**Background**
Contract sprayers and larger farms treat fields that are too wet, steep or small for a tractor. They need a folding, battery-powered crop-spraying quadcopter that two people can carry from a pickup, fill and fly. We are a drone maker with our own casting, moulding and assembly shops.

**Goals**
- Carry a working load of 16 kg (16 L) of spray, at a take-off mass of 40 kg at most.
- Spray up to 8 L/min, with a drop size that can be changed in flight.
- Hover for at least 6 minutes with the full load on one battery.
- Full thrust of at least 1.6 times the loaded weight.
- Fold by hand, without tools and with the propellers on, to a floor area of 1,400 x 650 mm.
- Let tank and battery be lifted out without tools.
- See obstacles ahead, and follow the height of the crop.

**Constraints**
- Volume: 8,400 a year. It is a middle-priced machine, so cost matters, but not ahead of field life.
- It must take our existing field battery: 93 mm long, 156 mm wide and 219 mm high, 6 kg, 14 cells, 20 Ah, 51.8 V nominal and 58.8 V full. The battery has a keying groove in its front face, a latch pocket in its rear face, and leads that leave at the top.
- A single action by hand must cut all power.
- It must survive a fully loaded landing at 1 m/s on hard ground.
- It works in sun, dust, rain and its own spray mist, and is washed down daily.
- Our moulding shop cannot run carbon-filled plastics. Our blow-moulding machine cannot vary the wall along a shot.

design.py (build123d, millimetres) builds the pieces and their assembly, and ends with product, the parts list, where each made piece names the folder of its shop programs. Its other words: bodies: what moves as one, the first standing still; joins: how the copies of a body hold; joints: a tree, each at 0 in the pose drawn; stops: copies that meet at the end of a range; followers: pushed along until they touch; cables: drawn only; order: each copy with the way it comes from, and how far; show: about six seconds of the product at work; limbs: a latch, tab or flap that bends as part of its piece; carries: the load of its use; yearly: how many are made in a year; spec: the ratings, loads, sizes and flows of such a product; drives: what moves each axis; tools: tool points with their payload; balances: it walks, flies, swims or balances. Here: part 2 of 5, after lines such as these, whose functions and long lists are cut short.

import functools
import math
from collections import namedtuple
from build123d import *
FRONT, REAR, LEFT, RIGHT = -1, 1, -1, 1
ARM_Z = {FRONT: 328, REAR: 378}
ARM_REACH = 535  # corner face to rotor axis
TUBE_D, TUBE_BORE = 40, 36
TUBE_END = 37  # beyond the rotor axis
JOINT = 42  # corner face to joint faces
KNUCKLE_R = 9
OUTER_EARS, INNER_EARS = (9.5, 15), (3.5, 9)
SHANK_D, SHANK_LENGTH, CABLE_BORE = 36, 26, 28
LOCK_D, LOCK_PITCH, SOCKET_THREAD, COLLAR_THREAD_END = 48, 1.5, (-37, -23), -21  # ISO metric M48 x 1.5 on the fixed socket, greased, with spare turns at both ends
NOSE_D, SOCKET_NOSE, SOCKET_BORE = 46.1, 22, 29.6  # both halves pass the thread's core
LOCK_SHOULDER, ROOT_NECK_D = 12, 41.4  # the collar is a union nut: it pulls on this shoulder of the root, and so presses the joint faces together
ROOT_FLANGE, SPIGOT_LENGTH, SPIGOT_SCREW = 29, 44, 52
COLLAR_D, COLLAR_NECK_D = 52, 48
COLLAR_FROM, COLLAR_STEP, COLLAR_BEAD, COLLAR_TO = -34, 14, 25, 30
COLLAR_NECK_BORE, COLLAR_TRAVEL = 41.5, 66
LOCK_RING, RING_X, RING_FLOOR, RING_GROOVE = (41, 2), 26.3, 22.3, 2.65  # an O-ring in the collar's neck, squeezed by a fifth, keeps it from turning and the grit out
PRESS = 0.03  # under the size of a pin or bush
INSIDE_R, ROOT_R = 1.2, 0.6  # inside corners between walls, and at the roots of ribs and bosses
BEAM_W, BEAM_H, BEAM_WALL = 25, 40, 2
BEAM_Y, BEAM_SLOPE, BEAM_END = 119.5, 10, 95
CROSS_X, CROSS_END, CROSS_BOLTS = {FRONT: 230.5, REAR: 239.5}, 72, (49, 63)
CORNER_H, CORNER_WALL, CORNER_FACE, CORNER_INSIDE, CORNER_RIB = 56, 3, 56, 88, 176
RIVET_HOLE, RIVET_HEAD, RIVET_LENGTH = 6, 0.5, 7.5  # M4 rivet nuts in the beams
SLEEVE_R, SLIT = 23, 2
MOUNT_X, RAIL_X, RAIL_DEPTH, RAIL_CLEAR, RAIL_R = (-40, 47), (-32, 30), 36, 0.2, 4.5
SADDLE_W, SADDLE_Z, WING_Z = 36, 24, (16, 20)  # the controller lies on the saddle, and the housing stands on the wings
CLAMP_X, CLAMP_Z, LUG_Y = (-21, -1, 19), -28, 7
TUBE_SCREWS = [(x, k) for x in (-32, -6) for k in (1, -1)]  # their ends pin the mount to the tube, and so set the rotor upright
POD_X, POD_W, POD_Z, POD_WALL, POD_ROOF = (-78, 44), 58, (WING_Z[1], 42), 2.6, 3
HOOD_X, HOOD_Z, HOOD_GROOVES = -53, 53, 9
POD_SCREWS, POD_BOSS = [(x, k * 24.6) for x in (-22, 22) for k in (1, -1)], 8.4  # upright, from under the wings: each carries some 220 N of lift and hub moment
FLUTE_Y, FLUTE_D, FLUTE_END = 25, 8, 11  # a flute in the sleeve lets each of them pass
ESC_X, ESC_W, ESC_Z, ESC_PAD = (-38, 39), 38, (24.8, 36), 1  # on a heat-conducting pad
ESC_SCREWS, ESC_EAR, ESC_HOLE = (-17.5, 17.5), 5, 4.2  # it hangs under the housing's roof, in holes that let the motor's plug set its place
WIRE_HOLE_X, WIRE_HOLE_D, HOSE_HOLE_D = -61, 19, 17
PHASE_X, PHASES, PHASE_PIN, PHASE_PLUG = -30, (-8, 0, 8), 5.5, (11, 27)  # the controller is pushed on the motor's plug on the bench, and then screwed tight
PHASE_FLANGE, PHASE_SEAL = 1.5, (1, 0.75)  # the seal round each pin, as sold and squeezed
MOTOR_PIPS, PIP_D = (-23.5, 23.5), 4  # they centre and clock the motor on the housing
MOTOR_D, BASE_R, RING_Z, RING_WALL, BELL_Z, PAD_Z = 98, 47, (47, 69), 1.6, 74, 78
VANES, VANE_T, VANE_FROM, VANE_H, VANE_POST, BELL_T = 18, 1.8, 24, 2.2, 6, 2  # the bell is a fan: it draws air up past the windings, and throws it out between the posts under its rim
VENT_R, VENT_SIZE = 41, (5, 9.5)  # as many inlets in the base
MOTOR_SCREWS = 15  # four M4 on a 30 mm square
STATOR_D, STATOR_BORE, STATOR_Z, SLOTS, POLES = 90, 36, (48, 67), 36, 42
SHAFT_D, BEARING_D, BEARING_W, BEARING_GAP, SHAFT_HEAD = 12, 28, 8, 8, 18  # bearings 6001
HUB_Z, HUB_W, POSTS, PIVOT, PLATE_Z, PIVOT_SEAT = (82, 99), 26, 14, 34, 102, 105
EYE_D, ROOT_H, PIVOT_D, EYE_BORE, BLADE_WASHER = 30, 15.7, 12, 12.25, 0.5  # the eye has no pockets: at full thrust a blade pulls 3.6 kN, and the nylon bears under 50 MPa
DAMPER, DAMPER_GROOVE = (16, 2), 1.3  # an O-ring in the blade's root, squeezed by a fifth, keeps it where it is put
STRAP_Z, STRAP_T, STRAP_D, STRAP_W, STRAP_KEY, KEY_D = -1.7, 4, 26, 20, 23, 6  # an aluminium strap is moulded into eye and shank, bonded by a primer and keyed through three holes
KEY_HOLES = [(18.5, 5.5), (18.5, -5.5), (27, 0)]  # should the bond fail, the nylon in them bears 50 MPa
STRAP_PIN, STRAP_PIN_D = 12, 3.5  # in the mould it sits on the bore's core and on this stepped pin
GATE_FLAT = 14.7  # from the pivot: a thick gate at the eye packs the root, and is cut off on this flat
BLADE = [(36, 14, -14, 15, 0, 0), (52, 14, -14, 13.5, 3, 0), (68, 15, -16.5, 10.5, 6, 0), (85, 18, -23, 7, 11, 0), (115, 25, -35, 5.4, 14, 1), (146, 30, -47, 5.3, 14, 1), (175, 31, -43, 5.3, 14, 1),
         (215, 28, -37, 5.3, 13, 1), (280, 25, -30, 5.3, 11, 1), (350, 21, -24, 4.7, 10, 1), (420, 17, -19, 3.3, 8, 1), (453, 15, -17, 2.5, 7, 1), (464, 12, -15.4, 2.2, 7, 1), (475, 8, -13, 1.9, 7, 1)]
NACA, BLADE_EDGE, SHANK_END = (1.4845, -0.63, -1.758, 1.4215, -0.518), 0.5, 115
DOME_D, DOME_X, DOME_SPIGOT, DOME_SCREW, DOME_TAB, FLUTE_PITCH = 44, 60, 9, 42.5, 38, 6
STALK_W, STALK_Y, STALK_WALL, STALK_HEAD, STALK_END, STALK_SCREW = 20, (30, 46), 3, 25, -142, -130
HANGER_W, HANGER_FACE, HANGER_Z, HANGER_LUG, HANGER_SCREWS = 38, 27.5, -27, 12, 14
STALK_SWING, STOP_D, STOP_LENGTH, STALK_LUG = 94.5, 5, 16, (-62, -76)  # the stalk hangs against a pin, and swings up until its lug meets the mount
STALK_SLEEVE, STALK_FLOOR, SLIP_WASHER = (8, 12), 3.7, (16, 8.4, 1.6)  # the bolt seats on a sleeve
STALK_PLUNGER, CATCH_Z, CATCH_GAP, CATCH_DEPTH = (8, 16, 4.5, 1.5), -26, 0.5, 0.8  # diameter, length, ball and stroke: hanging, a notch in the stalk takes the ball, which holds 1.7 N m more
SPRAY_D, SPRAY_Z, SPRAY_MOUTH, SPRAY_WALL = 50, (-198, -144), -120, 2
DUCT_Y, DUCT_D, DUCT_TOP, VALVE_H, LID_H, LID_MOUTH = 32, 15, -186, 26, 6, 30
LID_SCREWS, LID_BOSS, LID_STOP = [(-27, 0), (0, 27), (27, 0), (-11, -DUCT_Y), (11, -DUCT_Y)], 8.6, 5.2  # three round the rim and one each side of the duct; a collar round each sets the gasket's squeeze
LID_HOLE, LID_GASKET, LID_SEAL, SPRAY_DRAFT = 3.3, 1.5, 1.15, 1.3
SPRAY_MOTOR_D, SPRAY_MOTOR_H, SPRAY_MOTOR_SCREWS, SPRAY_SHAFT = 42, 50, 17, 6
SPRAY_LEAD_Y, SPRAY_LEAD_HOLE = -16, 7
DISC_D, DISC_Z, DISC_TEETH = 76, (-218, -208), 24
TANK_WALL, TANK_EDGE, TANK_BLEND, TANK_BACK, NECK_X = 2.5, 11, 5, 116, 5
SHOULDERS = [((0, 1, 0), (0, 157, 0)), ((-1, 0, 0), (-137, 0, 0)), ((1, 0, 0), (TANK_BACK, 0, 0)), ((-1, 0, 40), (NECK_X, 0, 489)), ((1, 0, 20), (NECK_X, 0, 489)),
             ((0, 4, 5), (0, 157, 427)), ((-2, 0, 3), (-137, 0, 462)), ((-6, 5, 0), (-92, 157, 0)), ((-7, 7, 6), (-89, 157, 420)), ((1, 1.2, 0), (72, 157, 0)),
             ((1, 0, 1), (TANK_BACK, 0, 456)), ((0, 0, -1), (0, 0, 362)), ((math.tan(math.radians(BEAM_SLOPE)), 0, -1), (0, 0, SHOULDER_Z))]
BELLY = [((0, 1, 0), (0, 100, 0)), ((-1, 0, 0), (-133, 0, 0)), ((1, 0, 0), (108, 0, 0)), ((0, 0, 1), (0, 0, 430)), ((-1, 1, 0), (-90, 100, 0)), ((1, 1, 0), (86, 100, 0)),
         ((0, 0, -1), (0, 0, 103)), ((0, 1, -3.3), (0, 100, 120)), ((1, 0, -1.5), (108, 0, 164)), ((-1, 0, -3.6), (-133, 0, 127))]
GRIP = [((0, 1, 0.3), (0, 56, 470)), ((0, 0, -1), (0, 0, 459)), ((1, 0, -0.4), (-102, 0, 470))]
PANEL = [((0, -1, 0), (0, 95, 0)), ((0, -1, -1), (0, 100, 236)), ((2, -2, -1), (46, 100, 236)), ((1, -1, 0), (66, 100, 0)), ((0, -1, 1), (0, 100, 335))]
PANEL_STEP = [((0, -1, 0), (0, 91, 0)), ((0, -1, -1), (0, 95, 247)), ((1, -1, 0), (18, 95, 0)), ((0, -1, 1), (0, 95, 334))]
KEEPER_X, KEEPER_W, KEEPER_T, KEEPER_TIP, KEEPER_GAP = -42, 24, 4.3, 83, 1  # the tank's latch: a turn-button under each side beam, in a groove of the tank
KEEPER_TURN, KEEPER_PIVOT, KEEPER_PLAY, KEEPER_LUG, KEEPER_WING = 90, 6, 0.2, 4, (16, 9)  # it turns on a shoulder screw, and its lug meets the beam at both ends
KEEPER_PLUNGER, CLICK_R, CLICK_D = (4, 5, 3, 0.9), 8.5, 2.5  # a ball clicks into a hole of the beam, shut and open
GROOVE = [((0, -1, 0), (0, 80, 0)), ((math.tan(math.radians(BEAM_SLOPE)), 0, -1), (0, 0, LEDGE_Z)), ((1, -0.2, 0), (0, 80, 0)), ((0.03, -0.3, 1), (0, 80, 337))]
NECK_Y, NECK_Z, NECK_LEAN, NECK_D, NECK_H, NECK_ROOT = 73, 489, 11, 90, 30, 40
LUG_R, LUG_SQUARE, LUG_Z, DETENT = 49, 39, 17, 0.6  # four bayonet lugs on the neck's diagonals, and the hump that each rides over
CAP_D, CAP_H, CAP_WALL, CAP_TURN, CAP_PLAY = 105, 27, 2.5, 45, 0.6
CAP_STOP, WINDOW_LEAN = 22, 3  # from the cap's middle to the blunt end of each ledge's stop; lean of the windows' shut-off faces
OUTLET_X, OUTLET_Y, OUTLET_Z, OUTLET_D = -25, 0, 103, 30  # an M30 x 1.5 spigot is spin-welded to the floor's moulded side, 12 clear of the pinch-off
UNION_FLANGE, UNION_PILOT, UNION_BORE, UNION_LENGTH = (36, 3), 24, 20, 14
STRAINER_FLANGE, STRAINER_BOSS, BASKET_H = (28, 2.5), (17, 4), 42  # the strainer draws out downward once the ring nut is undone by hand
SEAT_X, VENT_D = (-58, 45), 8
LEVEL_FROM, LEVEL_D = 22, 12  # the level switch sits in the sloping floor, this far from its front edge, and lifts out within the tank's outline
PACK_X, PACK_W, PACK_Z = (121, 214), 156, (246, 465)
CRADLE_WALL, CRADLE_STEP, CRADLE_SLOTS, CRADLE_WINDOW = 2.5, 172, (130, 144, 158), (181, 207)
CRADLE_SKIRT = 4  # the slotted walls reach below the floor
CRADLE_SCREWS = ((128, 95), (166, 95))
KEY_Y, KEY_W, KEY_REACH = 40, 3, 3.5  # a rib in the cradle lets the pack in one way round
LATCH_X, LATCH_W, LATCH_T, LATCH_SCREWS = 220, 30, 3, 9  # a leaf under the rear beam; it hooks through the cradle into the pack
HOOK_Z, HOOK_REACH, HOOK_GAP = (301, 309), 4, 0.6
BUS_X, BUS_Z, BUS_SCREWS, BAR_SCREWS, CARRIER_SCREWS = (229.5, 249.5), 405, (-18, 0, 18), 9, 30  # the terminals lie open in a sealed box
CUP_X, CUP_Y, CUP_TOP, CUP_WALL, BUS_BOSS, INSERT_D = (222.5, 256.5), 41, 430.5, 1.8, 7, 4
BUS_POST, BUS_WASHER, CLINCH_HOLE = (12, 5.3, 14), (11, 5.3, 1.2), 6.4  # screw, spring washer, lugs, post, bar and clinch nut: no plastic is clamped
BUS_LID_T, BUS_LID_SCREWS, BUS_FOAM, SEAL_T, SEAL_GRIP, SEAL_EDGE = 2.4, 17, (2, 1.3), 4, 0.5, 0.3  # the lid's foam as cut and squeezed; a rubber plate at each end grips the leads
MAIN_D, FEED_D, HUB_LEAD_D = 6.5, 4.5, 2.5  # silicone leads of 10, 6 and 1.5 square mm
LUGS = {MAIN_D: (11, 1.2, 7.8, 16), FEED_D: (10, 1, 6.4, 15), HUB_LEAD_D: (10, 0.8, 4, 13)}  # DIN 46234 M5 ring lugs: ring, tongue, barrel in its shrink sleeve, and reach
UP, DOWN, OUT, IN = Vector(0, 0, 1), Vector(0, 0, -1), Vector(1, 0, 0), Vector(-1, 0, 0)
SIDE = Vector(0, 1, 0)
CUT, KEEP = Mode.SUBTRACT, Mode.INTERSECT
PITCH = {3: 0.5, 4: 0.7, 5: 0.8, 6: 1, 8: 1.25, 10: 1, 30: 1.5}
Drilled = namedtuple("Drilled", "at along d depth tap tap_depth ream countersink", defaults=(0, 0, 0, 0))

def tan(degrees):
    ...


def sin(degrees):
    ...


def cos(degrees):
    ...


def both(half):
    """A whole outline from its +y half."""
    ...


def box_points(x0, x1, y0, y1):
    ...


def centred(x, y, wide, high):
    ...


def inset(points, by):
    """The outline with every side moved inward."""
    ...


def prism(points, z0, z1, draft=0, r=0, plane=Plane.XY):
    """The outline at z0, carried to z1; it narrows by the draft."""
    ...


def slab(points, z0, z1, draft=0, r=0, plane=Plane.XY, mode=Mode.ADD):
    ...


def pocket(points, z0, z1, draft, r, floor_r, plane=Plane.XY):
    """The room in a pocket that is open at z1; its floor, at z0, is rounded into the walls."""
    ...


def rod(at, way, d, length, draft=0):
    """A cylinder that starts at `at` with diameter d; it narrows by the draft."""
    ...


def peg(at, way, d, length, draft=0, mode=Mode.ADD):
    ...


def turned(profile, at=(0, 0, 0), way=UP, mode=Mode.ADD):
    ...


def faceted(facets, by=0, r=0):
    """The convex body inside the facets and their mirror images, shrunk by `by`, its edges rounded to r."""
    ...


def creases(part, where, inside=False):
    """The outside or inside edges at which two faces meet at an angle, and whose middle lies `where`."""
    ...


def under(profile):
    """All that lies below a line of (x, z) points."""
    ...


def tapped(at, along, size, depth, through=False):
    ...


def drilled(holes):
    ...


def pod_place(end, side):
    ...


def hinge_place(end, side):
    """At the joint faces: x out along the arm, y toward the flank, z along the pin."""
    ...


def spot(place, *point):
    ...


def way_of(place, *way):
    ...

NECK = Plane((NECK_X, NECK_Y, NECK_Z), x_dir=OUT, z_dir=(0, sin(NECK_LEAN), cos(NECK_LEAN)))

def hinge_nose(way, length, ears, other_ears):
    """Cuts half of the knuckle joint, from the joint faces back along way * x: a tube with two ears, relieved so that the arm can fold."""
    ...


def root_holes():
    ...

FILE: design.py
def root_profile():
    r, tip, neck, nose = TUBE_BORE / 2 - 0.08, ROOT_FLANGE + SPIGOT_LENGTH, ROOT_NECK_D / 2, NOSE_D / 2
    return [(r - 1, tip), (r, tip - 1), (r, ROOT_FLANGE), (neck - 0.5, ROOT_FLANGE), (neck, ROOT_FLANGE - 1), (neck, LOCK_SHOULDER), (nose - 0.3, LOCK_SHOULDER), (nose, LOCK_SHOULDER - 0.3),
            (nose, -KNUCKLE_R)]


def make_arm_root(stock=0):
    tip, profile = ROOT_FLANGE + SPIGOT_LENGTH, root_profile()
    if stock:
        r, neck, nose, parting = TUBE_BORE / 2, ROOT_NECK_D / 2, NOSE_D / 2, LOCK_SHOULDER + stock
        profile = [(r + stock / 2, tip), (r + 2 * stock, ROOT_FLANGE + stock), (neck + stock, ROOT_FLANGE + stock), (neck + 1.7 * stock, parting), (nose + 1.6 * stock, parting),
                   (nose + 0.6 * stock, -KNUCKLE_R)]
    with BuildPart() as root:
        turned([(0, tip), *profile, (0, -KNUCKLE_R)], way=OUT)
        hinge_nose(1, ROOT_FLANGE, INNER_EARS, (OUTER_EARS[0], 30))
        peg((ROOT_FLANGE - 0.5, 0, 0), OUT, CABLE_BORE, tip, -1.2, CUT)
        if not stock:
            drilled(root_holes())
    return root.part


def collar_outside():
    r, neck = COLLAR_D / 2, COLLAR_NECK_D / 2
    return [(r - 0.5, COLLAR_FROM), (r, COLLAR_FROM + 0.5), (r, COLLAR_STEP), (neck, COLLAR_STEP + 4), (neck, COLLAR_BEAD - 1), (neck + 1, COLLAR_BEAD),
            (neck + 1, COLLAR_TO - 0.5), (neck + 0.5, COLLAR_TO)]


def collar_inside():
    thread, neck, minor = LOCK_D / 2, COLLAR_NECK_BORE / 2, LOCK_D / 2 - 0.5413 * LOCK_PITCH
    return [(neck, COLLAR_TO), (neck, LOCK_SHOULDER + 0.4), (neck + 0.4, LOCK_SHOULDER), (minor, LOCK_SHOULDER), (minor, COLLAR_THREAD_END), (thread, COLLAR_THREAD_END), (thread, COLLAR_FROM)]


def make_lock_collar():
    with BuildPart() as collar:
        turned(collar_outside() + collar_inside(), way=OUT)
        peg((RING_X - RING_GROOVE / 2, 0, 0), OUT, 2 * RING_FLOOR, RING_GROOVE, mode=CUT)
    return collar.part


TUBE_FROM = JOINT + ROOT_FLANGE - ARM_REACH


def make_arm_tube(side):
    """Carbon tube, supplied cut and drilled; the pin's lean turns the hole for the root screw."""
    hinge = pod_place(REAR, side).inverse() * hinge_place(REAR, side)
    with BuildPart() as tube:
        peg((TUBE_FROM, 0, 0), OUT, TUBE_D, TUBE_END - TUBE_FROM)
        peg((TUBE_FROM, 0, 0), OUT, TUBE_BORE, TUBE_END - TUBE_FROM, mode=CUT)
        peg((WIRE_HOLE_X, 0, 0), UP, WIRE_HOLE_D, TUBE_D, mode=CUT)
        peg((WIRE_HOLE_X, 0, 0), DOWN, HOSE_HOLE_D, TUBE_D, mode=CUT)
        drilled([Drilled(spot(hinge, SPIGOT_SCREW, 0, -side * TUBE_D / 2), way_of(hinge, 0, 0, side), 3.2, 3, countersink=6.8),
                 *(Drilled(Vector(x, k * TUBE_D / 2, 0), SIDE * -k, 4.1, 3) for x, k in TUBE_SCREWS)])
    return tube.part


# Motor pod
def clamp_ring(depth, lug=LUG_Y):
    """Sketches a sleeve for the arm tube, with a clamp lug below."""
    Circle(SLEEVE_R)
    Polygon(*box_points(-lug, lug, -depth, 0), align=None)
    Circle(TUBE_D / 2 + 0.03, mode=CUT)


def clamp_slit():
    slab(box_points(-60, 60, -SLIT / 2, SLIT / 2), 0, -60, mode=CUT)


def clamp_holes(x, z):
    return [Drilled(Vector(x, -LUG_Y, z), SIDE, 4.5, LUG_Y - 0.8), tapped((x, LUG_Y, z), -SIDE, 4, LUG_Y - SLIT / 2, through=True)]


def mount_section():
    with BuildSketch(Plane.YZ) as section:
        Polygon(*box_points(-SADDLE_W / 2, SADDLE_W / 2, WING_Z[0], SADDLE_Z), align=None)
        Polygon(*box_points(-POD_W / 2, POD_W / 2, *WING_Z), align=None)
        Polygon(*box_points(-LUG_Y - 3, LUG_Y + 3, -RAIL_DEPTH, 3 - RAIL_DEPTH), align=None)
        clamp_ring(RAIL_DEPTH)
    return section.sketch


def mount_holes():
    holes = [hole for x in CLAMP_X for hole in clamp_holes(x, CLAMP_Z)]
    holes += [Drilled(Vector(x, y, WING_Z[1]), DOWN, 4.5, WING_Z[1] - WING_Z[0] + 1) for x, y in POD_SCREWS]
    holes += [tapped((DOME_SCREW, k * SLEEVE_R, 0), SIDE * -k, 3, SLEEVE_R - TUBE_D / 2, through=True) for k in (1, -1)]
    return holes + [tapped((x, k * SLEEVE_R, 0), SIDE * -k, 4, SLEEVE_R - TUBE_D / 2, through=True) for x, k in TUBE_SCREWS]


def make_motor_mount():
    with BuildPart() as mount:
        extrude(mount_section().moved(Pos(MOUNT_X[0], 0, 0)), MOUNT_X[1] - MOUNT_X[0], dir=OUT)
        for end, rail in zip(MOUNT_X, RAIL_X):
            slab(box_points(rail + 3 * (end - rail), rail, -SLEEVE_R - RAIL_CLEAR, -60), -15, 15, r=RAIL_R, plane=Plane.XZ, mode=CUT)
        add([rod((x, math.copysign(FLUTE_Y, y), -FLUTE_END), UP, FLUTE_D, 2 * FLUTE_END) for x, y in POD_SCREWS], mode=CUT)
        clamp_slit()
        drilled(mount_holes())
    return mount.part


def pod_body(by=0):
    """Outside of the controller housing, or the room inside it when shrunk by a wall."""
    plan = inset(box_points(*POD_X, -POD_W / 2, POD_W / 2), by)
    roof, hood = POD_Z[1] - by * POD_ROOF / POD_WALL, HOOD_Z - by
    with BuildPart() as body:
        slab(plan, POD_Z[0], HOOD_Z, 1.5, 4 - by)
        add(under([(HOOD_X - 0.6 * by, hood), (HOOD_X + 6 - 0.6 * by, roof)]), mode=KEEP)
    return body.part


def pod_notches():
    saddle = prism([(-SADDLE_W / 2 - 1.5, 0), (SADDLE_W / 2 + 1.5, 0), (SADDLE_W / 2 + 0.3, SADDLE_Z + 0.4), (-SADDLE_W / 2 - 0.3, SADDLE_Z + 0.4)], POD_X[1] - 8, 200, plane=Plane.YZ)
    return [saddle, rod((POD_X[0] + 8, 0, 0), IN, 2 * SLEEVE_R + 0.6, 200)]


def pod_holes():
    return [tapped((x, y, POD_Z[0]), UP, 4, 10) for x, y in POD_SCREWS] + [tapped((x, 0, ESC_Z[1]), UP, 3, POD_Z[1] - ESC_Z[1], through=True) for x in ESC_SCREWS]


def pod_cores():
    return [rod((x, y, POD_Z[0]), UP, 3, 11, 1.5) for x, y in POD_SCREWS]


MOTOR_BOLTS = [(i * MOTOR_SCREWS, j * MOTOR_SCREWS) for i in (1, -1) for j in (1, -1)]
POD_ROOF_HOLES = [(0, 0, 23), *((x, y, 4.5) for x, y in MOTOR_BOLTS)]


def phase_slot(z0, z1, wider=0, draft=0):
    """The body of the motor's plug, or a slot that is so much wider all round."""
    x, y = (size / 2 + wider for size in PHASE_PLUG)
    return prism(box_points(PHASE_X - x, PHASE_X + x, -y, y), z0, z1, draft, 5 + wider)


def make_pod_housing(cast=False):
    with BuildPart() as housing:
        add(pod_body())
        add(pod_body(POD_WALL), mode=CUT)
        add(pod_notches(), mode=CUT)
        for x, y, d in POD_ROOF_HOLES:
            peg((x, y, POD_Z[1] + 0.1), DOWN, d, POD_ROOF + 1, -3, CUT)
        add(phase_slot(POD_Z[1] + 0.1, POD_Z[1] - POD_ROOF - 1, PHASE_FLANGE + 0.3, -3), mode=CUT)
        add([rod((0, y, POD_Z[1]), UP, PIP_D, 1.8, 3) for y in MOTOR_PIPS])
        add([rod((x, 0, ESC_Z[1]), UP, 7, POD_Z[1] - ESC_Z[1] - 1, -3) for x in ESC_SCREWS])
        for x, y in POD_SCREWS:  # four bosses stand on the mount's wings
            k = math.copysign(1, y)
            slab(box_points(x - POD_BOSS / 2, x + POD_BOSS / 2, y - k * POD_BOSS / 2, k * (POD_W / 2 - 1.5)), POD_Z[0], POD_Z[1] - 1, -1, 1.5)
        add(pod_cores(), mode=CUT)
        for k in (1, -1):
            slab(box_points(POD_X[0] - 1, HOOD_X + 3, k * HOOD_GROOVES - 2, k * HOOD_GROOVES + 2), HOOD_Z + 0.1, HOOD_Z - 0.8, 30, mode=CUT)
        if not cast:
            drilled(pod_holes())
    return housing.part


BEARING_Z = (POD_Z[1], POD_Z[1] + BEARING_W + BEARING_GAP)
BEARING_TOP = BEARING_Z[1] + BEARING_W
STATOR_SEAT = STATOR_BORE / 2 - 0.02  # radius, with room for the glue


def base_holes():
    return [tapped((x, y, POD_Z[1]), UP, 4, STATOR_Z[0] - 1 - POD_Z[1], through=True) for x, y in MOTOR_BOLTS]


def make_motor_base(stock=0):
    z, top, seat = POD_Z[1], BEARING_TOP + 2, STATOR_SEAT
    bore = BEARING_D / 2
    if stock:
        tube = [(seat + 2 * stock, STATOR_Z[0]), (seat + stock, top), (11.5, top), (11.6, BEARING_TOP - stock), (bore - 2.4 * stock, BEARING_TOP - stock), (bore - stock, z)]
    else:
        tube = [(seat, STATOR_Z[0]), (seat, top - 0.6), (seat - 0.6, top), (11.5, top), (11.6, BEARING_TOP), (bore, BEARING_TOP), (bore, z + 0.6), (bore + 0.6, z)]
    with BuildPart() as base:
        turned([(37, z), (BASE_R, z + 2.4), (BASE_R + stock, z + 2.4), (BASE_R + 0.8 * stock, z + 4.4), (45.5, z + 4.4), (37, z + 2.4), (20.3, z + 2.4), (20, STATOR_Z[0]), *tube])
        for x, y in MOTOR_BOLTS:
            peg((x, y, z + 2), UP, 8.6, STATOR_Z[0] - 3 - z, 2)
        add([phase_slot(z, z + 4, 0.15, -3), *(rod((0, y, z), UP, PIP_D + 0.15, 3, -3) for y in MOTOR_PIPS)], mode=CUT)
        with PolarLocations(VENT_R, VANES):
            slab(centred(0, 0, *VENT_SIZE), z - 1, z + 6, -3, 2, mode=CUT)
        if not stock:
            drilled(base_holes())
    return base.part


HUB_BOLTS = [(POSTS, 0), (0, POSTS), (-POSTS, 0), (0, -POSTS)]
BELL_FLOOR = BELL_Z - BELL_T
BELL_SPIGOT, BELL_BORE = MOTOR_D / 2 - RING_WALL - 0.02, SHAFT_D / 2 - 0.015  # radii: glued, pressed


def bell_holes():
    return [tapped((x, y, PAD_Z), DOWN, 4, PAD_Z - BELL_FLOOR, through=True) for x, y in HUB_BOLTS]


def make_motor_bell(stock=0):
    r, lip, bore, foot = MOTOR_D / 2, RING_Z[1], BELL_BORE, STATOR_Z[1]
    if stock:
        edge = [(r + 0.6 * stock, BELL_Z - 0.8 - 0.6 * stock), (r + stock, BELL_FLOOR)]
        rim = [(r + 0.6 * stock, lip), (BELL_SPIGOT + 1.4 * stock, lip), (BELL_SPIGOT + stock, foot)]
        hub = [(8.3, BEARING_TOP - stock), (bore - 2 * stock, BEARING_TOP - stock), (bore - stock, PAD_Z)]
    else:
        edge = [(r, BELL_Z - 0.8), (r, BELL_FLOOR)]
        rim = [(r, lip), (BELL_SPIGOT, lip), (BELL_SPIGOT, foot + 0.3), (BELL_SPIGOT - 0.3, foot)]
        hub = [(8.3, BEARING_TOP), (bore, BEARING_TOP), (bore, PAD_Z)]
    with BuildPart() as vane:  # it ends in a post, on which the magnet ring is glued
        turned([edge[-1], *rim, (BELL_SPIGOT - 2, foot), (BELL_SPIGOT - 2.4, BELL_FLOOR)])
        slab(box_points(0, MOTOR_D, -VANE_POST / 2, VANE_POST / 2), BELL_FLOOR, foot - 1, 3, mode=KEEP)
        slab(box_points(VANE_FROM, BELL_SPIGOT - 1, -VANE_T / 2, VANE_T / 2), BELL_FLOOR, BELL_FLOOR - VANE_H, 4)
    with BuildPart() as bell:
        turned([(20, PAD_Z), (21, BELL_Z), (r - 0.8, BELL_Z), *edge, (8.7, BELL_FLOOR), *hub])
        with PolarLocations(0, VANES, start_angle=180 / VANES):
            add(vane.part)
        if not stock:
            drilled(bell_holes())
    return bell.part


def shaft_profile():
    r, head, foot = SHAFT_D / 2, SHAFT_HEAD / 2 - 0.05, POD_Z[1] + 0.2
    return [(r - 0.5, foot), (r, foot + 0.5), (r, PAD_Z), (head, PAD_Z), (head, PAD_Z + 2), (head - 0.5, PAD_Z + 2.5)]


def shaft_hole():
    return tapped((0, 0, shaft_profile()[0][1]), UP, 5, 11)


def make_rotor_shaft():
    profile = shaft_profile()
    with BuildPart() as shaft:
        turned([(0, profile[0][1]), *profile, (0, profile[-1][1])])
        drilled([shaft_hole()])
    return shaft.part


def make_sleeve(outside, bore, length):
    """Any plain ring that stands on z = 0: spacers, bushes, washers."""
    with BuildPart() as sleeve:
        with BuildSketch():
            Circle(outside / 2)
            Circle(bore / 2, mode=CUT)
        extrude(amount=length)
    return sleeve.part


OUTER_SPACER, INNER_SPACER = (BEARING_D - 0.2, 24), (16, SHAFT_D + 0.1)


def make_outer_spacer():
    return make_sleeve(*OUTER_SPACER, BEARING_GAP)


def make_inner_spacer():
    return make_sleeve(*INNER_SPACER, BEARING_GAP)


def hub_plan():
    tip, w = PIVOT + HUB_W / 2, HUB_W / 2
    half = [(-20, 6), (-w, 20), (-w, tip - 7.6), (-5.4, tip), (5.4, tip), (w, tip - 7.6), (w, 20), (20, 6)]
    return both(half)


def hub_holes():
    return [tapped((0, k * PIVOT, HUB_Z[0]), DOWN, 6, HUB_Z[0] - BELL_Z - 1, through=True) for k in (1, -1)]


def make_propeller_hub(cast=False):
    with BuildPart() as hub:
        slab(hub_plan(), PAD_Z, HUB_Z[0], 2, 8)
        for x, y in HUB_BOLTS:
            peg((x, y, HUB_Z[0]), UP, 9, HUB_Z[1] - HUB_Z[0], 1.5)
            peg((x, y, HUB_Z[1]), DOWN, 4.3, HUB_Z[1] - PAD_Z, -1, CUT)
        peg((0, 0, HUB_Z[0]), DOWN, SHAFT_HEAD - 0.1, HUB_Z[0] - PAD_Z, -1.5, CUT)
        for k in (1, -1):
            peg((0, k * PIVOT, PAD_Z), DOWN, 13, PAD_Z - BELL_Z - 1, 3)
            peg((0, k * PIVOT, HUB_Z[0]), DOWN, 4, HUB_Z[0] - BELL_Z, -1.5, CUT)
        if not cast:
            drilled(hub_holes())
    return hub.part


def make_hub_plate():
    with BuildPart() as plate:
        slab(hub_plan(), HUB_Z[1], PLATE_Z, 1.5, 8)
        for k in (1, -1):
            turned([(0, PLATE_Z), (11.5, PLATE_Z), (10, PLATE_Z + 2.5), (6, PIVOT_SEAT), (0, PIVOT_SEAT)], (0, k * PIVOT, 0))
            peg((0, k * PIVOT, PIVOT_SEAT), DOWN, 6.2, PIVOT_SEAT - HUB_Z[1], -2, CUT)
        for x, y in HUB_BOLTS:
            peg((x, y, PLATE_Z), DOWN, 4.3, PLATE_Z - HUB_Z[1], -3, CUT)
    return plate.part


def camber_line(row, hand):
    """Points from the leading to the trailing edge of a blade section, each with the half thickness there."""
    radius, lead, trail, thickness, pitch, rise = row
    oval, points = max(0, (SHANK_END - radius) / (SHANK_END - BLADE[0][0])), []  # the shank is oval at the eye
    for k in range(11):
        u = (1 - cos(18 * k)) / 2
        y = lead + (trail - lead) * u
        camber = (lead - trail) * pitch / 100 * u * (1 - u)
        aerofoil = thickness * sum(factor * u ** (power or 0.5) for power, factor in enumerate(NACA)) + BLADE_EDGE / 2 * u
        half = aerofoil * (1 - oval) + thickness / 2 * sin(18 * k) * oval if 0 < k < 10 else 0
        points.append((Vector(radius - PIVOT, hand * y, rise + y * tan(pitch) + camber), half))
    return points

@functools.cache
def blade_body(hand):
    sections = []
    for row in BLADE:
        line = camber_line(row, hand)
        outline = [p + UP * half for p, half in line] + [p - UP * half for p, half in line[-2:0:-1]]
        sections.append(Wire([Edge.make_spline(outline, periodic=True, parameters=list(range(len(outline) + 1)))]))
    return Solid.make_loft(sections)


def strap_outline():
    """Where the straight flanks touch the strap's two round ends."""
    lean = math.degrees(math.asin((STRAP_D - STRAP_W) / 2 / STRAP_KEY))
    return [(x + d / 2 * sin(lean), k * d / 2 * cos(lean)) for x, d, k in ((0, STRAP_D, -1), (STRAP_KEY, STRAP_W, -1), (STRAP_KEY, STRAP_W, 1), (0, STRAP_D, 1))]


def make_blade_strap():
    with BuildPart() as strap:
        with BuildSketch(Plane.XY.offset(STRAP_Z)):
            Polygon(*strap_outline(), align=None)
            for x, d in ((0, STRAP_D), (STRAP_KEY, STRAP_W)):
                with Locations((x, 0)):
                    Circle(d / 2)
            for x, y, d in ((0, 0, EYE_BORE), (STRAP_PIN, 0, STRAP_PIN_D), *((x, y, KEY_D) for x, y in KEY_HOLES)):
                with Locations((x, y)):
                    Circle(d / 2, mode=CUT)
        extrude(amount=STRAP_T)
    return strap.part


def make_blade(hand):
    """Folding blade about its pivot, x along the span; hand 1 turns anticlockwise."""
    with BuildPart() as blade:
        add(blade_body(hand))
        turned([(0, -ROOT_H / 2), (EYE_D / 2 - 0.15, -ROOT_H / 2), (EYE_D / 2, -0.5), (EYE_D / 2 - 0.15, ROOT_H / 2), (0, ROOT_H / 2)])
        for way in (1, -1):
            split(bisect_by=Plane((-GATE_FLAT, 0, -0.5), z_dir=IN + UP * (way * tan(0.7))), keep=Keep.BOTTOM)
        floor = ROOT_H / 2 - DAMPER_GROOVE
        turned([(DAMPER[0] / 2, floor), (10.5, floor), (10.7, ROOT_H / 2 + 1), (7.8, ROOT_H / 2 + 1)], mode=CUT)
        peg((0, 0, -ROOT_H), UP, EYE_BORE, 2 * ROOT_H, mode=CUT)
        add(make_blade_strap(), mode=CUT)
        peg((STRAP_PIN, 0, STRAP_Z), UP, STRAP_PIN_D, STRAP_T, mode=CUT)
        peg((STRAP_PIN, 0, STRAP_Z), DOWN, STRAP_PIN_D + 1, ROOT_H, -1, CUT)
    return blade.part


def dome_holes():
    """The ends of two screws in the mount pin the dome's spigot."""
    return [Drilled(Vector(DOME_SCREW, k * TUBE_D / 2, 0), SIDE * -k, 3.1, 3) for k in (1, -1)]


DOME_SEAT = MOUNT_X[1] + 2
DOME_RELIEF = 0.5  # radius of a groove at the spigot's root, which clears the edge of the mount's bore


def make_lamp_dome(cast=False):
    x, r = MOUNT_X[1], TUBE_D / 2 - 0.1
    with BuildPart() as dome:
        with BuildSketch():
            with BuildLine():
                Polyline((DOME_X, 2), (DOME_X, 0), (DOME_X - 2, 0), (DOME_X - 2, 2))
                RadiusArc((DOME_X - 2, 2), (x + 6, 16), -28)
                Polyline((x + 6, 16), (DOME_SEAT, 16.2), (DOME_SEAT, r - 2.2), (x - DOME_SPIGOT, r - 2), (x - DOME_SPIGOT, r - 0.2), (x, r), (x, DOME_D / 2), (x + 2.5, DOME_D / 2 - 0.1),
                         (x + 4, 18.4), (x + 7.2, 18))
                RadiusArc((x + 7.2, 18), (DOME_X, 2), 31)
            make_face()
        revolve(axis=Axis.X)
        fillet(creases(dome.part, lambda at: at.X > x + 1, inside=True), ROOT_R)
        with BuildPart():  # a grid of flutes inside spreads the light
            for plane in (Plane.YZ, Plane.YZ.rotated((90, 0, 0))):
                add([prism(box_points(k * FLUTE_PITCH - 0.7, k * FLUTE_PITCH + 0.7, -20, 20), DOME_X, x + 3, 2, plane=plane) for k in range(-2, 3)])
            turned([(0, DOME_X - 1), (8, DOME_X - 2.3), (16.6, x + 6.4), (16.6, x + 4.7), (8, DOME_X - 4.4), (0, DOME_X - 3.2)], way=OUT, mode=KEEP)
        slab(box_points(-8.5, 8.5, -DOME_TAB, -19.8), x, x + 9, 1, 1, Plane.YZ)
        for k in (1, -1):
            add(pocket(box_points(k * 0.9, k * 6.4, 2.1 - DOME_TAB, -22.4), x + 2, x + 9, -1, 1, 0.8, Plane.YZ), mode=CUT)
        with BuildSketch():
            with Locations((x, r + DOME_RELIEF)):
                Circle(DOME_RELIEF)
                Rectangle(1, 2, align=(Align.MIN, Align.CENTER), mode=KEEP)
        revolve(axis=Axis.X, mode=CUT)
        if not cast:
            drilled(dome_holes())
    return dome.part


# Atomizer
def hanger_section():
    with BuildSketch(Plane.YZ) as section:
        Polygon(*box_points(15, HANGER_FACE, -STALK_HEAD / 2, STALK_HEAD / 2), align=None)
        Polygon(*box_points(HANGER_FACE - STOP_LENGTH / 2, HANGER_FACE, HANGER_Z - 6, 0), align=None)
        clamp_ring(5 - HANGER_Z, HANGER_LUG)
    return section.sketch


def stop_pin(side):
    """x and z of the pin that the stalk hangs against; the hanger has a hole for each side."""
    return side * (STALK_W + STOP_D) / 2, HANGER_Z


def hanger_holes():
    holes = [Drilled(Vector(0, 0, SLEEVE_R), DOWN, WIRE_HOLE_D, 9), Drilled(Vector(0, 0, HANGER_Z - 5), UP, HOSE_HOLE_D, 16),
             tapped((0, HANGER_FACE, 0), -SIDE, 6, HANGER_FACE - TUBE_D / 2, through=True), tapped((0, HANGER_FACE, CATCH_Z), -SIDE, STALK_PLUNGER[0], STOP_LENGTH / 2, through=True)]
    for side in (LEFT, RIGHT):
        (x, z), screw = stop_pin(side), Vector(side * HANGER_SCREWS, -HANGER_LUG, HANGER_Z)
        holes += [Drilled(Vector(x, HANGER_FACE, z), -SIDE, STOP_D - 0.2, STOP_LENGTH / 2 + 1, ream=STOP_D - PRESS), Drilled(screw, SIDE, 4.5, HANGER_LUG), tapped(screw, SIDE, 4, HANGER_LUG + 9)]
    return holes


def make_stalk_hanger():
    with BuildPart() as hanger:
        extrude(hanger_section(), HANGER_W / 2, both=True)
        clamp_slit()
        drilled(hanger_holes())
    return hanger.part


def make_atomizer_stalk():
    """A channel, open toward the arm."""
    (y0, y1), half, wall = STALK_Y, STALK_W / 2, STALK_WALL
    with BuildPart() as stalk:
        slab(box_points(-half, half, STALK_END, 0), -y0, -y1, 1, 1.5, Plane.XZ)
        peg((0, y0, 0), SIDE, STALK_HEAD, y1 - y0, 1)
        for low, high in ((CATCH_Z + 3.2, -STALK_HEAD / 2 - 0.5), (STALK_END + 2.4, CATCH_Z - 1.4)):
            add(pocket(inset(box_points(wall - half, half - wall, low, high), (y1 - y0 - wall) * tan(1)), wall - y1, -y0, -1, 1.5, INSIDE_R, Plane.XZ), mode=CUT)
        slab(box_points(-3.7, 3.7, STALK_SCREW - 3.7, STALK_SCREW + 6.2), wall - y1, -y0, 1, 1, Plane.XZ)
        fillet(creases(stalk.part, lambda at: at.Z < CATCH_Z, inside=True), ROOT_R)
        for k in (1, -1):
            slab(box_points(k * (half - wall), k * half, *STALK_LUG), -y0, -SLEEVE_R - 1.6, 1, plane=Plane.XZ)
        peg((0, y1, 0), -SIDE, STALK_HEAD - 5.6, y1 - y0 - STALK_FLOOR, 1, CUT)
        fillet(stalk.edges(Select.LAST).filter_by(GeomType.CIRCLE).sort_by(Axis.Y)[0], INSIDE_R)
        notch = math.sqrt(CATCH_DEPTH * (STALK_PLUNGER[2] - CATCH_DEPTH))  # in the rib on which the ball runs
        slab(box_points(-notch, notch, CATCH_Z - 4, CATCH_Z + 5), -y0, -y0 - CATCH_DEPTH - 0.4, 20, plane=Plane.XZ, mode=CUT)
        peg((0, y0, 0), SIDE, STALK_SLEEVE[0] + 0.3, 5, mode=CUT)
        peg((0, y1, STALK_SCREW), -SIDE, 2.9, y1 - y0, -0.6, CUT)
    return stalk.part


def spray_lobes(z, length, draft=0.7):
    """Downward from z: the outline of the atomizer's body with its feed duct and screw bosses."""
    for x, y, d in [(0, 0, SPRAY_D), (0, -DUCT_Y, DUCT_D), *((x, y, LID_BOSS) for x, y in LID_SCREWS)]:
        peg((x, y, z), DOWN, d, length, draft)
    slab(box_points(-6, 6, -DUCT_Y, 0), z, z - length, draft)
    slab(duct_bridge(), z, z - length, draft)


def duct_bridge():
    """Ties the two bosses beside the duct to it."""
    return box_points(LID_SCREWS[-2][0], LID_SCREWS[-1][0], -DUCT_Y - 3.5, -DUCT_Y + 3.5)


SPRAY_GATE = LID_SCREWS[1][1] + LID_BOSS / 2 + 0.2


def spray_body_holes():
    return [Drilled(Vector(0, (STALK_Y[1] - STALK_Y[0]) / 2 + 2.8, STALK_SCREW), -SIDE, 3.7, 3.5), tapped((0, -DUCT_Y, DUCT_TOP), DOWN, 10, DUCT_TOP - SPRAY_Z[0], through=True),
            *(tapped((x, y, SPRAY_Z[0]), UP, 3, 6.5) for x, y in LID_SCREWS)]


def make_atomizer_body(cast=False):
    """The motor is screwed to its roof on heat-conducting paste, and the rotor's wash cools it."""
    (z0, z1), half = SPRAY_Z, (STALK_Y[1] - STALK_Y[0]) / 2
    mouth = box_points(-STALK_W / 2 - 0.1, STALK_W / 2 + 0.1, -half - 0.1, half + 0.1)
    with BuildPart() as body:
        turned([(0, z0), (SPRAY_D / 2, z0), (SPRAY_D / 2 - 0.95, z1 - 2), (SPRAY_D / 2 - 3, z1 + 2), (0, z1 + 2)])
        for x, y in LID_SCREWS:
            peg((x, y, z0), UP, LID_BOSS, 10, 1.5)
        slab(duct_bridge(), z0, z0 + 5, 1)
        peg((0, -DUCT_Y, z0), UP, DUCT_D, DUCT_TOP - z0, 1)
        slab(box_points(-6, 6, -DUCT_Y, SPRAY_GATE), z0, z0 + 2.5, 1)
        slab(box_points(-5, 5, -DUCT_Y, 0), z0, DUCT_TOP - 1, 1)
        slab(inset(mouth, -2.9), z1, SPRAY_MOUTH, 1, 3)
        slab(mouth, STALK_END, SPRAY_MOUTH + 1, -1, mode=CUT)
        peg((0, 0, z0), UP, SPRAY_D - 2 * SPRAY_WALL, z1 - 0.5 - z0, SPRAY_DRAFT, CUT)
        peg((0, -DUCT_Y, z0), UP, 8.6, DUCT_TOP - z0, 2, CUT)
        for x, y, d in [(SPRAY_MOTOR_SCREWS, 0, 3.4), (-SPRAY_MOTOR_SCREWS, 0, 3.4), (0, SPRAY_LEAD_Y, SPRAY_LEAD_HOLE)]:
            peg((x, y, z1 - 1), UP, d, 4, -3, CUT)
        if not cast:
            drilled(spray_body_holes())
    return body.part


def feed_channel(z, depth, draft=2):
    """Cuts the basin under the motor, and the channel from the duct."""
    peg((0, 0, z), DOWN, SPRAY_D - 2 * SPRAY_WALL - 1, depth, draft, CUT)
    slab(box_points(-3.8, 3.8, -DUCT_Y - 4.3, 0), z, z - depth, draft, 3.5, mode=CUT)


def make_distributor_gasket():
    """As cut; the lid squeezes it by nearly a quarter."""
    with BuildPart() as gasket:
        spray_lobes(SPRAY_Z[0], LID_GASKET, 0)
        feed_channel(SPRAY_Z[0], LID_GASKET, 0)
        add([rod((x, y, SPRAY_Z[0]), DOWN, LID_STOP + 0.3, LID_GASKET) for x, y in LID_SCREWS], mode=CUT)
    return gasket.part


LID_Z = SPRAY_Z[0] - LID_SEAL


def make_distributor():
    """Lid under the motor: leads the liquid from the duct to the disc's hub."""
    with BuildPart() as lid:
        spray_lobes(LID_Z, LID_H)
        feed_channel(LID_Z, LID_H - 2)
        peg((0, 0, LID_Z), DOWN, LID_MOUTH, LID_H, 1, CUT)
        for x, y in LID_SCREWS:
            peg((x, y, LID_Z), UP, LID_STOP, LID_SEAL, 2)
            peg((x, y, SPRAY_Z[0]), DOWN, LID_HOLE, LID_H + LID_SEAL, mode=CUT)
    return lid.part


def make_spray_disc():
    z0, z1 = DISC_Z
    r = DISC_D / 2
    with BuildPart() as disc:
        turned([(0, z0), (r, z0), (r - 0.05, z0 + 2), (5.5, z0 + 2), (5.2, z1 + 2), (0, z1 + 2)])
        with PolarLocations(0, DISC_TEETH):
            slab(box_points(r - 6, r - 0.6, -0.9, 0.9), z0 + 2, z1 - 2.5, 1)
        with BuildSketch(Plane.XY.offset(z0 + 2.5)):
            Circle(SPRAY_SHAFT / 2 + 0.03)
            Polygon(*box_points(SPRAY_SHAFT / 2 - 0.47, 5, -5, 5), align=None, mode=CUT)
        extrude(amount=z1 - z0, taper=-0.7, mode=CUT)
        peg((0, 0, z0), UP, 3.2, 3, -1, CUT)
    return disc.part


def make_disc_ring():
    """Welded on the disc's teeth, it closes the slots through which the drops leave; its lip centres it."""
    z1, r = DISC_Z[1], DISC_D / 2
    with BuildPart() as cover:
        turned([(r - 7.7, z1 - 3.7), (r - 6.15, z1 - 3.7), (r - 6.05, z1 - 2.5), (r, z1 - 2.5), (r - 0.1, z1), (r - 7.55, z1)])
    return cover.part


# Tank
def neck_profile(by=0):
    r = NECK_D / 2 - by
    return [(r + 8, -NECK_ROOT), (r + 8, 2.5 - 0.4 * by), (r, 12.5 - 0.4 * by)]


def neck_lugs(by=0):
    """Flat below, where the cap's ledges bear; their sides lie along and across the mould's pull."""
    r, tip, z, side = NECK_D / 2 - by, LUG_R - by, LUG_Z + by, LUG_SQUARE - by
    with BuildPart() as lugs:
        turned([(r - 0.5, z - 1.1 * by), (r + 0.7 * by, z), (tip, z), (tip, LUG_Z + 7 - 0.4 * by), (r - 0.5, LUG_Z + 11.5 - 0.4 * by)])
        slab(box_points(-side, side, -side, side), 0, NECK_H, mode=KEEP)
    return [NECK * lug for lug in lugs.part.solids()]


def side_pockets(facets, by, r):
    """A pocket in each flank of the tank, open toward the nose; its inside corners are rounded to r."""
    pocket = Solid.make_box(300, 70, 200, Plane((-200, 70, 200)))
    for normal, point in facets:
        pocket = pocket.split(Plane(Vector(point) - Vector(normal).normalized() * r, z_dir=normal), Keep.BOTTOM).solid()
    pocket = pocket.offset_3d([], r + by, kind=Kind.ARC)
    return [pocket, pocket.mirror(Plane.XZ)]


@functools.cache
def tank_body(by=0, neck=NECK_H):
    """Outside of the tank, or the room inside it when shrunk by its wall."""
    with BuildPart() as belly:
        add(faceted(BELLY, by, TANK_EDGE - by))
        for facets, r in ((PANEL, TANK_BLEND), (PANEL_STEP, TANK_BLEND), (GROOVE, 2)):
            add(side_pockets(facets, by, r), mode=CUT)
    with BuildPart() as body:
        add(faceted(SHOULDERS, by, TANK_EDGE - by))
        add(faceted(GRIP, -by, TANK_BLEND + by), mode=CUT)
        fillet(body.edges(Select.NEW), TANK_BLEND - by)
        add(belly.part)
        fillet(body.edges(Select.NEW), 1 + 0.8 * by)
        turned([(0, -NECK_ROOT), *neck_profile(by), (NECK_D / 2 - by, neck), (0, neck)], NECK.origin, NECK.z_dir)
        fillet(body.edges(Select.NEW), 1 + 0.8 * by)
        add(neck_lugs(by))
    return body.part


LEVEL_WAY = Vector(BELLY[-1][0]).normalized()
LEVEL_AT = Vector(BELLY[-1][1]) + LEVEL_WAY.cross(SIDE) * LEVEL_FROM


def tank_holes():
    return [Drilled(Vector(OUTLET_X, OUTLET_Y, OUTLET_Z), UP, UNION_PILOT, TANK_WALL + 2), Drilled(LEVEL_AT, -LEVEL_WAY, LEVEL_D, TANK_WALL + 2)]


def make_tank():
    with BuildPart() as tank:
        add(tank_body())
        add(tank_body(TANK_WALL, NECK_H + 1), mode=CUT)
        drilled(tank_holes())
    return tank.part


GASKET, FREE_GASKET, FOAM, FREE_FOAM = 1.6, 2, 3.4, 5  # the union's and the cap's, each squeezed and as sold
CAP_TOP, CAP_GASKET = NECK_H + FOAM + CAP_WALL, (NECK_D + 1, NECK_D - 20)


def cap_windows():
    """The room over the cap's four ledges, which the mould reaches through the top. Each ledge leads its lug up a ramp and over a hump to a stop."""
    inside, outside, side = NECK_D / 2 + CAP_PLAY, LUG_R + CAP_PLAY, LUG_SQUARE + 0.3
    ramp = [(0, LUG_Z), (side, LUG_Z), (side + 0.7, LUG_Z + DETENT), (side + 1.7, LUG_Z + DETENT), (inside, LUG_Z - 2.4), (60, LUG_Z - 2.4), (60, CAP_TOP + 1), (0, CAP_TOP + 1)]
    with BuildPart() as window:
        turned([(0, LUG_Z - 4), (outside, LUG_Z - 4), (outside + 0.3, CAP_TOP + 1), (0, CAP_TOP + 1)])
        slab([(inside * cos(a), inside * sin(a)) for a in range(14, 63, 12)] + [(30, 60), (60, 60), (60, 10)], LUG_Z - 4, CAP_TOP + 1, -WINDOW_LEAN, mode=KEEP)
        slab(box_points(0, 60, 13, LUG_SQUARE), LUG_Z - 4, CAP_TOP + 1, -WINDOW_LEAN, mode=KEEP)
        slab(ramp, 0, -60, plane=Plane.XZ, mode=KEEP)
    return [Rot(Z=90 * k) * window.part for k in range(4)]


def make_filler_cap():
    r, z0, bore, roof = CAP_D / 2, CAP_TOP - CAP_H, LUG_R + CAP_PLAY, CAP_TOP - CAP_WALL
    inside, seat, ledge = NECK_D / 2 + CAP_PLAY, CAP_GASKET[1] / 2, LUG_Z - 3.5
    with BuildPart() as ledges:
        turned([(inside + 0.2, ledge), (r - 1, ledge), (r - 1, roof + 1), (inside, roof + 1)])
        with BuildPart(mode=KEEP):
            with PolarLocations(0, 4):
                slab(box_points(CAP_STOP, 60, 13.2, LUG_SQUARE + CAP_WALL), ledge, roof + 1, -WINDOW_LEAN)
    with BuildPart() as cap:
        turned([(0, CAP_TOP), (r - 1.5, CAP_TOP), (r - 0.2, CAP_TOP - 1.5), (r + 0.3, z0), (bore + 0.4, z0), (bore, roof), (seat, roof), (seat - 0.1, roof - 3), (seat - 1.4, roof - 3), (seat - 1.5, roof), (0, roof)])
        add(ledges.part)
        add(cap_windows(), mode=CUT)
        with PolarLocations(0, 4):
            add([prism(box_points(11, r - 3, y - 0.9, y + 0.9), CAP_TOP, CAP_TOP + 4, 2) for y in (-5, 5)])
        turned([(10, CAP_TOP), (13.4, CAP_TOP), (13.2, CAP_TOP + 4), (10.6, CAP_TOP + 4)])
        for x in (-7, 7):
            slab(box_points(x - 1, x + 1, r - 1.5, r + 6), z0, CAP_TOP - 3, 0.7)
        slab(box_points(-8, 8, r + 4, r + 6.4), z0, CAP_TOP - 3, 0.7)
        peg((0, 0, CAP_TOP), DOWN, VENT_D, CAP_WALL, mode=CUT)
    return cap.part


def make_tank_keeper():
    """Shut, about its pivot: the beam's underside is z = 0, and its tongue points to -y."""
    top, low, side, (reach, drop) = -KEEPER_PLAY, -KEEPER_PLAY - KEEPER_T, BEAM_W / 2, KEEPER_WING
    with BuildPart() as keeper:
        slab(box_points(-KEEPER_W / 2, KEEPER_W / 2, KEEPER_TIP - BEAM_Y, side + 1), top, low, 1, 4)
        slab(box_points(-reach - 1, reach + 1, -side - KEEPER_LUG - 0.5, 4), top, low, 1, 1.5)
        slab(box_points(-side - KEEPER_LUG, -side, -side - KEEPER_LUG, -side), top, 6, 0.5)
        for k in (1, -1):
            slab(box_points(k * 7.5, k * reach, -1.5, 1.5), low, low - drop, 1, 1)
        r = KEEPER_PIVOT / 2 + 0.12
        turned([(0, top), (3.9, top), (3.9, -RIVET_HEAD - 0.2), (r, -RIVET_HEAD - 0.2), (r, low), (0, low)], mode=CUT)
        peg((0, CLICK_R, top), DOWN, KEEPER_PLUNGER[0] + 0.1, KEEPER_T, mode=CUT)
    return keeper.part


NUT_Z = OUTLET_Z - UNION_FLANGE[1] - 1
STRAINER_Z = OUTLET_Z - UNION_LENGTH - GASKET  # the flange's sealing face
NUT_LIP, NUT_THREAD, NUT_D = STRAINER_Z - STRAINER_FLANGE[1] - NUT_Z, 11, 40
NUT_MINOR, NUT_END = OUTLET_D / 2 - 0.5413 * PITCH[OUTLET_D], NUT_LIP - 2.5


def make_outlet_nut(cast=False):
    """A ring nut with ribs for the fingers; its lip presses the strainer's flange on the gasket."""
    r, wall, lip = NUT_D / 2, OUTLET_D / 2 + 2.5, STRAINER_BOSS[0] / 2 + 0.3
    bore = [(NUT_MINOR - 0.5, NUT_LIP), (NUT_MINOR - 0.2, 0)] if cast else [(NUT_MINOR, NUT_LIP), (NUT_MINOR, -NUT_THREAD), (OUTLET_D / 2, -NUT_THREAD), (OUTLET_D / 2, 0)]
    with BuildPart() as nut:
        turned([(r, 0), (r - 0.1, -2.5), (wall, -2.5), (wall - 0.25, NUT_END), (lip, NUT_END), (lip + 0.05, NUT_LIP), *bore])
        with PolarLocations(0, 12):
            slab(box_points(wall - 1, r - 0.4, -1, 1), -2.5, NUT_END, 1)
    return nut.part


# Battery cradle and power distribution
CRADLE_TOP = ARM_Z[REAR] - CORNER_H / 2
CRADLE_FLOOR = PACK_Z[0] - 3


def cradle_plan():
    y = PACK_W / 2 + 0.5
    return both([(PACK_X[0] - 0.5, y + 4), (CRADLE_STEP - 2, y + 4), (CRADLE_STEP + 2, y), (PACK_X[1] + 0.5, y)])


def cradle_room():
    return pocket(cradle_plan(), PACK_Z[0], CRADLE_TOP + 1, -0.7, 1.5, INSIDE_R)


def cradle_openings(side):
    plane = Plane.XZ
    slots = [prism(box_points(x - 3, x + 3, PACK_Z[0] + 8, CRADLE_TOP - 16), -side * 70, -side * 100, -1, 2.5, plane) for x in CRADLE_SLOTS]
    return slots + [prism(box_points(*CRADLE_WINDOW, PACK_Z[0] + 16, CRADLE_TOP - 16), -side * 70, -side * 100, -1, 3, plane)]


def latch_window():
    """The hook's opening in the cradle's back; the hook bears on its top edge when the pack pulls."""
    return prism(box_points(-LATCH_W / 2 - HOOK_GAP, LATCH_W / 2 + HOOK_GAP, HOOK_Z[0] - 2 * HOOK_GAP, HOOK_Z[1] + HOOK_GAP), PACK_X[1] - 2, PACK_X[1] + 30, -1, 0.5, Plane.YZ)


def make_battery_cradle():
    with BuildPart() as cradle:
        slab(inset(cradle_plan(), -CRADLE_WALL), CRADLE_FLOOR, CRADLE_TOP, -0.7, 3)
        for side in (1, -1):
            y = CRADLE_SCREWS[0][1]
            slab(box_points(PACK_X[0], CRADLE_STEP + 1, side * (y - 10), side * (y + 7)), CRADLE_TOP, CRADLE_TOP - 4, 1, 3)
            wall = cradle_plan()[0][1]
            slab(box_points(PACK_X[0] + 0.5, CRADLE_STEP - 4, side * wall, side * (wall + CRADLE_WALL)), CRADLE_FLOOR, CRADLE_FLOOR - CRADLE_SKIRT, 1)
            for x, y in CRADLE_SCREWS:
                peg((x, side * y, CRADLE_TOP), DOWN, 4.5, 4, mode=CUT)
        add(cradle_room(), mode=CUT)
        slab(box_points(PACK_X[0] + 16, PACK_X[1] - 16, 18 - PACK_W / 2, PACK_W / 2 - 18), PACK_Z[0], CRADLE_FLOOR, 1, 8, mode=CUT)
        add([*cradle_openings(LEFT), *cradle_openings(RIGHT), latch_window()], mode=CUT)
        slab(box_points(PACK_X[0] - 2.8, PACK_X[0] + KEY_REACH + 1, KEY_Y - KEY_W / 2 - 0.4, KEY_Y + KEY_W / 2 + 0.4), PACK_Z[0], CRADLE_TOP - 4, 0.5)
        fillet(cradle.edges(Select.NEW).filter_by(lambda edge: edge.center().Z < CRADLE_TOP - 5), ROOT_R)
        fillet([edge for edge in creases(cradle.part, lambda at: abs(at.Y) > PACK_W / 2, inside=True) if edge.length > 20], INSIDE_R)  # under the flanges and behind the skirts
    return cradle.part


LATCH_TOP = ARM_Z[REAR] - BEAM_H / 2


def make_battery_latch():
    """The pack pushes the hook aside on its way down, and a finger under the tab frees it."""
    (z0, z1), x0, x1, nose, foot = HOOK_Z, LATCH_X, LATCH_X + LATCH_T, PACK_X[1] - HOOK_REACH, LATCH_TOP - LATCH_T
    end = CROSS_X[REAR] + 8
    profile = [(x0, LATCH_TOP), (x0, z1), (nose + 5, z1), (nose, z0 + 1.5), (nose, z0), (x0, z0), (x0, z0 - 7), (x0 + 9, z0 - 20), (x1 + 8.5, z0 - 18.3), (x1, z0 - 6),
               (x1, foot - 3), (x1 + 3, foot), (end, foot), (end, LATCH_TOP)]
    with BuildPart() as latch:
        for way in (1, -1):
            slab(profile, 0, way * LATCH_W / 2, 0.5, plane=Plane.XZ)
            slab(box_points(nose + 5.5, x0, z0 + 2.6, z1 - 2.6), way * 1.25, way * LATCH_W, -0.5, 0.8, Plane.XZ, CUT)
        for way in (1, -1):
            peg((CROSS_X[REAR], way * LATCH_SCREWS, LATCH_TOP), DOWN, 4.5, LATCH_T, mode=CUT)
            slab(box_points(CROSS_X[REAR] - 2.25, CROSS_X[REAR] + 2.25, foot - 1, LATCH_TOP + 1), way * LATCH_SCREWS, way * LATCH_W, -1, plane=Plane.XZ, mode=CUT)
            slab(box_points(CROSS_X[REAR] - 3.8, CROSS_X[REAR] + 3.8, LATCH_TOP - RIVET_HEAD, LATCH_TOP + 1), way * (LATCH_SCREWS - 3.8), way * LATCH_W, plane=Plane.XZ, mode=CUT)
    return latch.part


BEAM_TOP = ARM_Z[REAR] + BEAM_H / 2
BUS_W, BUS_LENGTH, BUS_T = 12, 48, 3
BUS_TOP, CUP_FLOOR, CUP_MIDDLE, CUP_DRAFT = BUS_Z + BUS_T, BEAM_TOP + 2.5, CROSS_X[REAR], 0.6
BUS_LID_Z, SEAL_Y = CUP_TOP + BUS_FOAM[1], CUP_Y - SEAL_T
BAR_FIXINGS = [(bus, side * BAR_SCREWS) for bus in BUS_X for side in (LEFT, RIGHT)]
LID_FIXINGS = [(CUP_MIDDLE, side * BUS_LID_SCREWS) for side in (LEFT, RIGHT)]
Lug = namedtuple("Lug", "d y back way up")


def terminals():
    """The lugs of one bar, from the bar up: lead, screw, height of the tongue's back, the side that it points to, and where its barrel stands.

    Two lie back to back under each screw: the battery's on the left, the left arms' on the post, and the right arms' on the right. The hub's lies on top of the post."""
    left, middle, right = BUS_SCREWS
    pairs = [(MAIN_D, left, BUS_TOP, LEFT), (FEED_D, middle, BUS_TOP + BUS_POST[2], LEFT), (FEED_D, right, BUS_TOP, RIGHT)]
    return [Lug(d, y, z + LUGS[d][1], way, up) for d, y, z, way in pairs for up in (-1, 1)] + [Lug(HUB_LEAD_D, middle, BUS_TOP + BUS_POST[2] + 2 * LUGS[FEED_D][1], RIGHT, 1)]


def lead_z(lug):
    return lug.back + lug.up * LUGS[lug.d][2] / 2


def stack_top(y):
    return max(lug.back + LUGS[lug.d][1] for lug in terminals() if lug.y == y)


def cup_plan():
    return inset(box_points(*CUP_X, -CUP_Y, CUP_Y), -CUP_WALL - 0.7)


def make_bus_carrier():
    """A box with a wall between the poles; at each end, a slot for a seal and a notch for each pole's leads."""
    x, high = CUP_MIDDLE, CUP_TOP - CUP_FLOOR
    with BuildPart() as carrier:
        slab(cup_plan(), BEAM_TOP, CUP_TOP, CUP_DRAFT, 2.5)
        slab(box_points(*CUP_X, -CUP_Y, CUP_Y), CUP_FLOOR, CUP_TOP, -CUP_DRAFT, mode=CUT)
        slab(box_points(x - 1.1, x + 1.1, -SEAL_Y - 0.4, SEAL_Y + 0.4), CUP_FLOOR, CUP_TOP, CUP_DRAFT)
        add([rod((*at, CUP_FLOOR), UP, BUS_BOSS + 0.4, BUS_Z - CUP_FLOOR, 1) for at in BAR_FIXINGS] + [rod((*at, CUP_FLOOR), UP, BUS_BOSS + 0.6, BUS_LID_Z - CUP_FLOOR, CUP_DRAFT) for at in LID_FIXINGS])
        for side in (LEFT, RIGHT):
            for wall, k in zip(CUP_X, (1, -1)):
                slab(box_points(wall - k * 1.2, wall + k * 1.8, side * (SEAL_Y - 1.6), side * (SEAL_Y + 0.4)), CUP_FLOOR, CUP_TOP, CUP_DRAFT)
            peg((x, side * CARRIER_SCREWS, CUP_FLOOR), UP, 11.2, high, CUP_DRAFT)
        fillet(creases(carrier.part, lambda at: at.Z < CUP_TOP - 1, inside=True), CUP_WALL / 2)
        for side in (LEFT, RIGHT):
            for bus in BUS_X:
                slab(box_points(bus - MAIN_D / 2 - 0.5, bus + MAIN_D / 2 + 0.5, side * (CUP_Y - 1), side * (CUP_Y + 5)), CUP_FLOOR + 1, CUP_TOP, -1, mode=CUT)
            at = (x, side * CARRIER_SCREWS)
            turned([(0, BEAM_TOP), (3.8, BEAM_TOP), (3.8, BEAM_TOP + RIVET_HEAD), (2.25, BEAM_TOP + RIVET_HEAD), (2.25, CUP_FLOOR), (3.7, CUP_FLOOR), (4, CUP_TOP), (0, CUP_TOP)], (*at, 0), mode=CUT)
        add([rod((*at, BUS_Z), DOWN, INSERT_D - 0.04, BUS_Z - CUP_FLOOR, 0.3) for at in BAR_FIXINGS] + [rod((*at, BUS_LID_Z), DOWN, INSERT_D - 0.04, 7, 0.3) for at in LID_FIXINGS], mode=CUT)
        add([rod((*at, BEAM_TOP), UP, INSERT_D, BUS_LID_Z - 9 - BEAM_TOP, CUP_DRAFT) for at in LID_FIXINGS], mode=CUT)
    return carrier.part


def seal_holes(side):
    return [(bus - CUP_MIDDLE, lead_z(lug) - CUP_FLOOR, lug.d - SEAL_GRIP) for bus in BUS_X for lug in terminals() if lug.way == side]


def make_lead_seal(side):
    """As cut, standing on y = 0; the slot in the carrier squeezes its edges, and its thickness by a tenth."""
    # A knife slit runs from the top edge through each row of holes, so that a lead is pressed in with its lug on
    half, high = (CUP_X[1] - CUP_X[0]) / 2 + SEAL_EDGE, CUP_TOP - CUP_FLOOR
    flare = high * tan(CUP_DRAFT)
    with BuildPart() as seal:
        slab([(-half, -SEAL_EDGE), (half, -SEAL_EDGE), (half + flare, high), (-half - flare, high)], -SEAL_T / 2, SEAL_T / 2)
        add([rod((x, y, -SEAL_T), UP, d, 2 * SEAL_T) for x, y, d in seal_holes(side)], mode=CUT)
    return seal.part
